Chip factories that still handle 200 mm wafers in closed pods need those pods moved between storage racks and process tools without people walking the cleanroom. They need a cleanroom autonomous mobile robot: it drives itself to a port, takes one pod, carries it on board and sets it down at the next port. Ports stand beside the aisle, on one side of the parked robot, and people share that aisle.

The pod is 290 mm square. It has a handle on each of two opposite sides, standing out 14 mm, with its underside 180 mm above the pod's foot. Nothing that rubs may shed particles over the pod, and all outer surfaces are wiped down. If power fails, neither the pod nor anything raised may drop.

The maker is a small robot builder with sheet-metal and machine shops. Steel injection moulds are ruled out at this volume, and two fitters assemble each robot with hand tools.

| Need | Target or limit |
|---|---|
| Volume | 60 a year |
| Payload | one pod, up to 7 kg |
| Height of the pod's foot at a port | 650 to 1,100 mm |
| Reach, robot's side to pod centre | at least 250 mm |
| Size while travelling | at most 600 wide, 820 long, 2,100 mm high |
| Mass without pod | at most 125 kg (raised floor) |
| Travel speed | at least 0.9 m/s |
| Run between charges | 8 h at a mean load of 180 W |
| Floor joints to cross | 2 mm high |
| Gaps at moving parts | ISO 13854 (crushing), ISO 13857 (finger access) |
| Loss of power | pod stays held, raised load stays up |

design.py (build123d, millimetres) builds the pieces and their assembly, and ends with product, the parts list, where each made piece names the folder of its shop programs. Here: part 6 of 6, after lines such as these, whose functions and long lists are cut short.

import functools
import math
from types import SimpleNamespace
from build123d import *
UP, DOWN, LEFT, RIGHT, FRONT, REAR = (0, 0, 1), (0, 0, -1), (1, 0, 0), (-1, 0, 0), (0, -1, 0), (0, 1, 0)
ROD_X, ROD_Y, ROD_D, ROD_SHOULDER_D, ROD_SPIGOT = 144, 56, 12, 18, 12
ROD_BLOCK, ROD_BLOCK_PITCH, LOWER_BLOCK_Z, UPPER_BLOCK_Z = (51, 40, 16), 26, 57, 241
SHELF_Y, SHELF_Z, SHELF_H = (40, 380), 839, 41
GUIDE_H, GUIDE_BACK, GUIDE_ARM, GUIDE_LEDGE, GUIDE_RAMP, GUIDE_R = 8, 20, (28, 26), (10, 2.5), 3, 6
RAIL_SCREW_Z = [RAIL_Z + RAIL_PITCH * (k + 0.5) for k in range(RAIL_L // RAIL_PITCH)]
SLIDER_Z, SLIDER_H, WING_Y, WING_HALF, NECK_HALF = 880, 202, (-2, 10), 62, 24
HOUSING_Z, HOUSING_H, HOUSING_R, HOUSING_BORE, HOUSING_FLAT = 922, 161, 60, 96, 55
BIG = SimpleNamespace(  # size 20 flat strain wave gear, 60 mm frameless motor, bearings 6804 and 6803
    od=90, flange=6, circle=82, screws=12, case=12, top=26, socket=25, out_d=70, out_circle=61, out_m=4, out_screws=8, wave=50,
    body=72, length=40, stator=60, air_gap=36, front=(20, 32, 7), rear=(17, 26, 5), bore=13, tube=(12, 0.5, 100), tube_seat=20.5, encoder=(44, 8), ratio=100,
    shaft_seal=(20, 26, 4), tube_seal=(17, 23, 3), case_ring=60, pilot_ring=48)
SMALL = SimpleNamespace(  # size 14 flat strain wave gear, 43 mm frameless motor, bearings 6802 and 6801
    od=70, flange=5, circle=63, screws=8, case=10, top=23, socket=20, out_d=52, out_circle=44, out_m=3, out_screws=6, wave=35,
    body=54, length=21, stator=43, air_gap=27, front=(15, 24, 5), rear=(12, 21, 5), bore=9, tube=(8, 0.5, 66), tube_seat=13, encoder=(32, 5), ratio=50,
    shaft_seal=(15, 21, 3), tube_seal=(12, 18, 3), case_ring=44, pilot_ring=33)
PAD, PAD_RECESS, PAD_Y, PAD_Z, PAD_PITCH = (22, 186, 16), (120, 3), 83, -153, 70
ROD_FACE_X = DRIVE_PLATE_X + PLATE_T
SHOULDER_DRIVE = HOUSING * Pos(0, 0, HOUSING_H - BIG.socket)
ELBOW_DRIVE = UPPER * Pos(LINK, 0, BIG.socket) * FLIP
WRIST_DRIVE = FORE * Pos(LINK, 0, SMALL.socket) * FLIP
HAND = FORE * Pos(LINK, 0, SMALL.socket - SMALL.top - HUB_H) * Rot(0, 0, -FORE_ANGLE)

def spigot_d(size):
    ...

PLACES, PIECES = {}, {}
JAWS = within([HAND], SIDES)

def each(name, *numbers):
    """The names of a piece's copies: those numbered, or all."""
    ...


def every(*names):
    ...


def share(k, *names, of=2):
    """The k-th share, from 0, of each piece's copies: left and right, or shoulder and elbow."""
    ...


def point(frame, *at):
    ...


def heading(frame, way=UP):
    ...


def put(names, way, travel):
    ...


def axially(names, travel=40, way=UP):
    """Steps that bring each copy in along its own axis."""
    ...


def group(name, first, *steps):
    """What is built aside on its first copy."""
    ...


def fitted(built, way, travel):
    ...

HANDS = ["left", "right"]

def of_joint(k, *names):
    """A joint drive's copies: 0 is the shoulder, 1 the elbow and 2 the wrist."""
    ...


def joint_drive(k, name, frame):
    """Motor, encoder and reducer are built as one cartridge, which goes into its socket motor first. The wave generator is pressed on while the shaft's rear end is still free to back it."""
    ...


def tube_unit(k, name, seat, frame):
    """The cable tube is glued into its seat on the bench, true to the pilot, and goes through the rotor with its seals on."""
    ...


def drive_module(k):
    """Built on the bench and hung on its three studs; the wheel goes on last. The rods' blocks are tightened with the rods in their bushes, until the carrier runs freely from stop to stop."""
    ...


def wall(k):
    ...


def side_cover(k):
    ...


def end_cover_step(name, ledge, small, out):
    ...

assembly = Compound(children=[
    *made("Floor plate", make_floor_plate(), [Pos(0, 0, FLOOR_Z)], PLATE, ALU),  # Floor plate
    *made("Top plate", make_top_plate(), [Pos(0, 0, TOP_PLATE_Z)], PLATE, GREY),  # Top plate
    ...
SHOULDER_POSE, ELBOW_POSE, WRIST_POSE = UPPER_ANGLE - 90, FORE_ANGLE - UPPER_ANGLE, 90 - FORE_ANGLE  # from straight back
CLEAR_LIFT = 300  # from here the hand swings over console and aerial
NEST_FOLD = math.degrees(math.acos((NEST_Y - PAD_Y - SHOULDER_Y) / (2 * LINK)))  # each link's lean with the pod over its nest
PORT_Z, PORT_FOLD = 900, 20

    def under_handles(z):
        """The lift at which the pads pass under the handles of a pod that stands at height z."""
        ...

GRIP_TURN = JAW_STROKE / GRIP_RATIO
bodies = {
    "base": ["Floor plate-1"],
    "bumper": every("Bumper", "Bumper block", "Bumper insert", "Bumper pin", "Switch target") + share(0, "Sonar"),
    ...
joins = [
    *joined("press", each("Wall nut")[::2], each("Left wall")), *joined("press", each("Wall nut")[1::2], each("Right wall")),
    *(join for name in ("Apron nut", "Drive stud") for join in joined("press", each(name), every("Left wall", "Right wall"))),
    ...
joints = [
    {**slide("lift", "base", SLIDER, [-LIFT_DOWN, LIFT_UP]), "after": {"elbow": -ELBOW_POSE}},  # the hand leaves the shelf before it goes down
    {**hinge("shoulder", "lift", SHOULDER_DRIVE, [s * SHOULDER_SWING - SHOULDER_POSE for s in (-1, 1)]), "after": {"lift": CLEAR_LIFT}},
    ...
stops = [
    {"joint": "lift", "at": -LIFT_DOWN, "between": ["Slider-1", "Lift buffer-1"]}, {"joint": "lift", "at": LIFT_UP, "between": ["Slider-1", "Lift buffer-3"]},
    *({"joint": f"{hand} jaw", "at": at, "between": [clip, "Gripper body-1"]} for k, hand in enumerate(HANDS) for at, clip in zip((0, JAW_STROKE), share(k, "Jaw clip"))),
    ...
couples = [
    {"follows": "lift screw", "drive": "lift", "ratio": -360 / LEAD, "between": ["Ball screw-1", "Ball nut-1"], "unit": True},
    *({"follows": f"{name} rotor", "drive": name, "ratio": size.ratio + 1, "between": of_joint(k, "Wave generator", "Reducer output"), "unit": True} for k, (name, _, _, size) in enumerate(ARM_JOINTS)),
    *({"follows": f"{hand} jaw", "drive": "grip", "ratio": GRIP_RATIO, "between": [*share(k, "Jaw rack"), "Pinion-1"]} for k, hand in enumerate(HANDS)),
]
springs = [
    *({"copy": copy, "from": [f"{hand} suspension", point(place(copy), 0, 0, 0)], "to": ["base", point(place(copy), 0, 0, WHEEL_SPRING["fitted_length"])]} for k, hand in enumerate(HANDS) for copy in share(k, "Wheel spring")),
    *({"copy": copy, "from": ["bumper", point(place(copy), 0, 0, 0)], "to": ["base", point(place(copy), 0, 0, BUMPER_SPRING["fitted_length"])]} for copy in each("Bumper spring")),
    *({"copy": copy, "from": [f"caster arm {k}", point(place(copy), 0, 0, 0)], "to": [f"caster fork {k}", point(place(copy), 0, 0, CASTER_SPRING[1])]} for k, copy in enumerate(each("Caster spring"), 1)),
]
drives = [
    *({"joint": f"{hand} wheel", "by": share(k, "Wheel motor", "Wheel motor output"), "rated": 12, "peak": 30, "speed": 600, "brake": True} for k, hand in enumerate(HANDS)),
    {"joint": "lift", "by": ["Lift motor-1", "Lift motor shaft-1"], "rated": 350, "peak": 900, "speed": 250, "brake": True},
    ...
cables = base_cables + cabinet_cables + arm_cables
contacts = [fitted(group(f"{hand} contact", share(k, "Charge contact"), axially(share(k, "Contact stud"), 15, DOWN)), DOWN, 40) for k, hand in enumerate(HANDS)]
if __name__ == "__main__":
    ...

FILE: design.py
    base = [
        {"put": ["Floor plate-1"]},
        *(step for k in range(4) for step in put(share(k, "Caster plate", "Caster fork", "Caster arm", "Caster spring", "Caster wheel", of=4), DOWN, 20)), *axially(each("Caster screw"), 15),
        *fitted(group("charging contacts", each("Charge block"), *contacts, axially(each("Contact screw")), axially(each("Ring terminal"), 15), axially(each("Terminal nut"), 15)), DOWN, 20), *axially(each("Charge block screw")),
        *axially(each("Floor grommet")[:-1], 15), *put(["Cover catch-5"], DOWN, 20), *axially(each("Catch screw", 9, 10)),
        *fitted(group("bulkhead", each("Bulkhead"), axially(every("Bulkhead nut", "Bulkhead grommet"), 10)), UP, 10), *axially(each("Bulkhead screw"), 20),
        *wall(0), *wall(1), *axially(each("Wall screw"), 15),
        *fitted(group("slot roof", each("Slot roof"), put(every("Safety scanner", "Safety controller"), UP, 60), axially(each("Scanner screw"))), FRONT, 280), *axially(each("Roof screw"), 15),
        *fitted(group("slot floor", each("Slot floor"), put(each("Slot spacer"), DOWN, 10), axially(each("Slot floor screw"))), FRONT, 280), *axially(each("Slot spacer screw"), 20),
        *fitted(group("bumper", each("Bumper"), put(each("Bumper block"), REAR, 200), put(every("Bumper insert", "Switch target") + share(0, "Sonar"), REAR, 200), put(each("Bumper spring"), REAR, 200),
                      fitted(group("bumper guide", each("Bumper guide"), axially(each("Bumper switch"))), REAR, 200), axially(each("Bumper pin"), 200)), FRONT, 200), *axially(each("Bumper guide screw"), 30),
        *fitted(group("core", each("Core tray"), axially(every("Tray nut", "Resistor nut"), 10), put(share(0, "Board standoff", of=4), DOWN, 15), put(each("Battery guide"), DOWN, 10), axially(each("Battery guide screw")),
                      put(every("Computer", "Wheel amplifier", "Power board", "Brake resistor"), UP, 40), axially(every("Core screw", "Power board screw", "Resistor screw"))), UP, 120), *axially(each("Tray screw"), 15),
        *drive_module(0), *drive_module(1),
        *put(each("Battery"), REAR, 460), *fitted(group("battery door", each("Battery door"), put(each("Battery pad"), FRONT, 10)), REAR, 60), *axially(each("Battery door screw"), 15),
        *fitted(group("top plate", each("Top plate"), put(each("Cover catch", 1, 2, 3, 4), DOWN, 20), axially(each("Catch screw")[:8]),
                      axially(each("Floor grommet")[-1:], 15), put(each("Rear scanner"), UP, 10), axially(each("Rear scanner screw"))), UP, 60), *axially(each("Top plate screw")),
        *put(each("Hatch"), UP, 10), *axially(each("Hatch screw")),
    ]

    carriage = group("carriage", each("Slider"), put(each("Rail block"), FRONT, 30), axially(each("Rail block screw"), 20), axially(each("Anchor spacer")), axially(["Chain anchor-2"]), axially(share(1, "Anchor screw")),
                     put(each("Cable duct"), REAR, 65), put(each("Neck dowel"), REAR, 20), put(each("Shoulder housing"), REAR, 20), axially(each("Neck screw"), 110), put(each("Stop pin"), UP, 20), put(every("Ball screw", "Ball nut"), DOWN, 900), axially(each("Ball nut screw"), 25))
    thrust = [step for k in (0, 1) for step in put(share(k, "Thrust bearing outer", "Thrust bearing inner"), UP, 30)]
    # The left rail is pushed to its datum edge and tightened; the right one lies loose on four screws, and is tightened beside the carriage as that is run along.
    later = [copy for copy, z in zip(each("Rail screw")[1::2], RAIL_SCREW_Z) if not SLIDER_Z < z < SLIDER_Z + SLIDER_H]
    foot = group("screw foot", each("Screw foot"), thrust, put(each("Bearing retainer"), UP, 10), axially(each("Retainer screw") + each("Lift buffer", 1, 2)))
    fan = group("fan", each("Fan plate"), axially(each("Slot bar nut"), 10), put(each("Fan"), REAR, 10), axially(each("Fan screw")), axially(each("Cable entry"), 10))
    right_strip = group("right strip", ["Slot strip-1"], axially(["Chain anchor-1"]), axially(share(0, "Anchor screw")), axially(each("Anchor nut"), 10))
    column = group("column", each("Column"), put(each("Lift rail"), REAR, 80), axially([copy for copy in every("Rail screw", "Limit switch") if copy not in later], 80),
                   fitted(foot, REAR, 80), axially(each("Web screw", 1, 2, 3, 4)), fitted(carriage, UP, 1060), axially(later, 80),
                   put(each("Screw head"), UP, 30), axially(each("Web screw", 5, 6)), put(every("Top bearing outer", "Top bearing inner"), UP, 30),
                   put(each("Lock nut"), DOWN, 340), put(each("Coupling"), DOWN, 320), put(every("Lift motor", "Lift motor shaft"), DOWN, 300), axially(each("Lift motor screw"), 270), axially(each("Coupling screw"), 50),
                   fitted(fan, REAR, 30), put(each("Slot bar"), UP, 1010), axially(each("Slot bar screw", 1, 2)), put(["Slot strip-2"], UP, 960), fitted(right_strip, UP, 960), axially(each("Strip screw"), 12))
    eyes = [step for k, hand in enumerate(HANDS) for step in fitted(group(f"{hand} side scanner", share(k, "Scanner bracket"), axially(share(k, "Side scanner", "Side scanner cap")), axially(share(k, "Side scanner screw"))), UP, 20)]
    frame = group("frame", each("Adapter plate"), put(every("Frame post", "Door post"), UP, 20), fitted(column, UP, 20), axially(each("Foot screw")))

    gripper = group("gripper", each("Gripper body"), axially(each("Jaw bush")), axially(every("Jaw rack", "Jaw rod"), 130), axially(each("Jaw clip"), 20, RIGHT),
                    put(every("Grip motor", "Grip motor shaft", "Camera"), DOWN, 30), axially(every("Grip motor screw", "Camera screw")), put(each("Pinion"), UP, 30),
                    *(fitted(group(f"{hand} finger", share(k, "Finger"), put(share(k, "Finger pad"), heading(JAWS[k], RIGHT), 10), axially(share(k, "Pad screw"))), heading(JAWS[k], LEFT), 20) for k, hand in enumerate(HANDS)),
                    axially(each("Finger screw")))
    arm = group("arm", each("Upper link"), joint_drive(1, "elbow drive", ELBOW_DRIVE), tube_unit(1, "elbow tube", ["Tube flange-2"], ELBOW_DRIVE), put(each("Buffer"), DOWN, 10), axially(each("Buffer screw")),
                put(each("Board spacer"), UP, 100), put(["Drive board-2"], UP, 100), axially(share(1, "Drive board screw", of=4), 100),
                put(each("Forearm"), DOWN, 30), axially(of_joint(1, "Output screw"), 70), joint_drive(2, "wrist drive", WRIST_DRIVE),
                fitted(group("forearm lid", each("Forearm lid"), put(share(1, "Board standoff"), DOWN, 15), put(share(1, "Drive board"), UP, 10), axially(share(1, "Drive board screw"))), DOWN, 30), axially(each("Forearm lid screw")),
                tube_unit(2, "wrist hub", each("Wrist hub"), WRIST_DRIVE), axially(each("Hub screw")), put(each("Wrist cap"), UP, 10), fitted(gripper, DOWN, 30), axially(each("Gripper body screw"), 45))
    housing_lid = group("housing lid", each("Housing lid"), put(share(1, "Board standoff", of=4), DOWN, 15), put(each("Sensing pad"), DOWN, 10), put(["Drive board-1"], UP, 10), axially(share(0, "Drive board screw", of=4)))
    release_box = group("release box", each("Release box"), axially(each("Release button"), 15), axially(each("Release button nut"), 15))
    console = group("console", each("Console"), axially(each("Fascia")), axially(each("Stop collar")), axially(every("Emergency stop button", "On button", "Off button", "Brake button", "Screen", "Handle", "Aerial"), 50),
                    axially(every("Stop button nut") + each("Panel nut", 1, 2, 3, 4), 42), put(each("Console backing"), DOWN, 20), axially(every("Handle screw", "Aerial nut"), 20))

    order = [
        *base, *fitted(frame, UP, 20), *axially(each("Adapter screw"), 20), *axially(each("Riser grommet"), 25),
        *put(every("Arm controller", "Lift drive", "Converter", "Contactor", "Arm breaker"), UP, 20), *eyes, *axially(each("Unit screw"), 15),
        *fitted(group("deck", each("Deck plate"), put(each("Console post"), UP, 10), axially(each("Deck plate screw")[-2:])), UP, 920), *axially(each("Deck plate screw")[:-2]),
        *put(each("Column brace"), UP, 20), *axially(every("Brace screw", "Brace foot screw"), 15),
        *joint_drive(0, "shoulder drive", SHOULDER_DRIVE), *fitted(housing_lid, DOWN, 36), *axially(each("Housing lid screw"), 40),
        {"put": each("Deck well"), "path": [[0, 0, 85], [0, 180, 0]]}, *axially(each("Deck well screw"), 15),
        *fitted(group("left panel", each("Left panel"), put(each("Left surround"), LEFT, 20)), LEFT, 100),
        *fitted(group("right panel", each("Right panel"), put(each("Right surround"), RIGHT, 20), put(every("Service socket", "Pendant socket", "Pendant plug"), REAR, 20), axially(each("Panel nut", 5, 6), 20)), RIGHT, 100),
        *put(each("Rear panel"), REAR, 20), *axially(each("Panel grommet"), 10), *axially(each("Panel screw"), 15), *put(each("Shelf arm"), REAR, 20), *axially(each("Shelf arm screw")),
        *fitted(group("shelf", each("Shelf"), axially(every("Pod sensor", "Tag reader", "Shelf lamp"), 50), axially(each("Panel nut", 7, 8) + each("Shelf lamp nut"), 50)), UP, 60), *put(each("Pod guide"), UP, 10), *axially(each("Pod guide screw")),
        *put(each("Deck spacer"), UP, 15), *put(each("Deck cover"), UP, 900), *fitted(console, UP, 200), *axially(every("Deck screw", "Console screw"), 15),
        *fitted(group("column cover", each("Column cover"), fitted(release_box, FRONT, 20), axially(each("Release box screw"), 15)), FRONT, 40), *axially(each("Column cover screw"), 15),
        *fitted(group("column cap", each("Column cap"), put(every("Lamp", "Lamp lens", "Lamp top"), UP, 10), axially(every("Lamp screw") + each("Lift buffer", 3, 4))), UP, 60), *axially(each("Column cap screw") + each("Slot bar screw", 3)),
        *tube_unit(0, "shoulder tube", ["Tube flange-1"], SHOULDER_DRIVE), *fitted(arm, UP, 40), *axially(of_joint(0, "Output screw"), 110), *put(each("Hood"), UP, 20), *axially(each("Hood screw"), 12),
        *put(each("Cabinet door"), FRONT, 220), *axially(each("Door fastener")),
        *end_cover_step("Front cover", ["End ledge-2"], share(3, "Cover magnet", of=5), FRONT), *end_cover_step("Rear top cover", ["End ledge-1"], share(1, "Cover magnet", of=5), REAR),
        *end_cover_step("Rear cover", ["Rear ledge-1"], share(4, "Cover magnet", of=5) + share(1, "Sonar"), REAR), *side_cover(0), *side_cover(1),
    ]

    product = {
        "name": "Adept Lynx Handler-Semi, cleanroom mobile robot with a lift column and a wafer pod arm", "yearly": 60,
        "pieces": PIECES, "bodies": bodies, "joins": joins, "joints": joints, "stops": stops, "couples": couples, "springs": springs, "drives": drives,
        "tools": [{"on": "Finger pad-1", "at": point(HAND, 0, PAD_Y, PAD_Z + PAD[2]), "payload_kg": 7}],  # the pod hangs by its handles on both pads
        "rolls": {"along": list(FRONT), "wheels": [*([f"{hand} wheel", f"Tyre-{k}"] for k, hand in enumerate(HANDS, 1)), *([f"caster wheel {k}", f"Caster wheel-{k}"] for k in (1, 2, 3, 4))]},
        "carries": [{"on": each("Pod guide"), "newtons": 70}],
        "tolerances": {  # the pilots that centre each reducer in its link and each motor on its reducer, and the height of the guide rods over the drive plate
            "Shoulder housing": {"general": "ISO 2768-mK", "features": [{"at": [BIG.od / 2, 0, HOUSING_H - BIG.socket / 2], "size": "H7"}]},
            **{name: {"general": "ISO 2768-mK", "features": [{"at": [spigot_d(size) / 2, 0, size.flange + size.shaft_seal[2] / 2], "size": "js6"}]} for name, size in (("Motor housing", BIG), ("Wrist motor housing", SMALL))},
            "Rod block": {"general": "ISO 2768-mK", "datums": [[0, 0, -ROD_BLOCK[2] / 2]], "features": [{"at": [ROD_X - ROD_FACE_X, 0, -ROD_SPIGOT / 2], "size": "H7", "position": 0.04}]},
        },
        "cables": cables, "order": order,
        "show": [
            {"move": {"roll": 400}, "seconds": 0.9},
            {"move": {"lift": 380, "grip": GRIP_TURN}, "seconds": 1.5},
            {"move": {"shoulder": -90 - SHOULDER_POSE, "elbow": PORT_FOLD - ELBOW_POSE, "wrist": -PORT_FOLD - WRIST_POSE}, "seconds": 0.9},
            {"move": {"lift": under_handles(PORT_Z)}, "seconds": 0.7},
            {"move": {"grip": 0}, "seconds": 0.9},
            {"move": {"lift": CLEAR_LIFT}, "seconds": 0.4},
            {"move": {"shoulder": -NEST_FOLD - SHOULDER_POSE, "elbow": 2 * NEST_FOLD - ELBOW_POSE, "wrist": -NEST_FOLD - WRIST_POSE}, "seconds": 1.8},  # at half speed, with the pod
            {"move": {"lift": under_handles(SHELF_Z + GUIDE_LEDGE[1])}, "seconds": 0.6},
        ],
        "spec": {"grams": 108000, "volts": 25.6, "watts": 180, "run_hours": 8},
    }
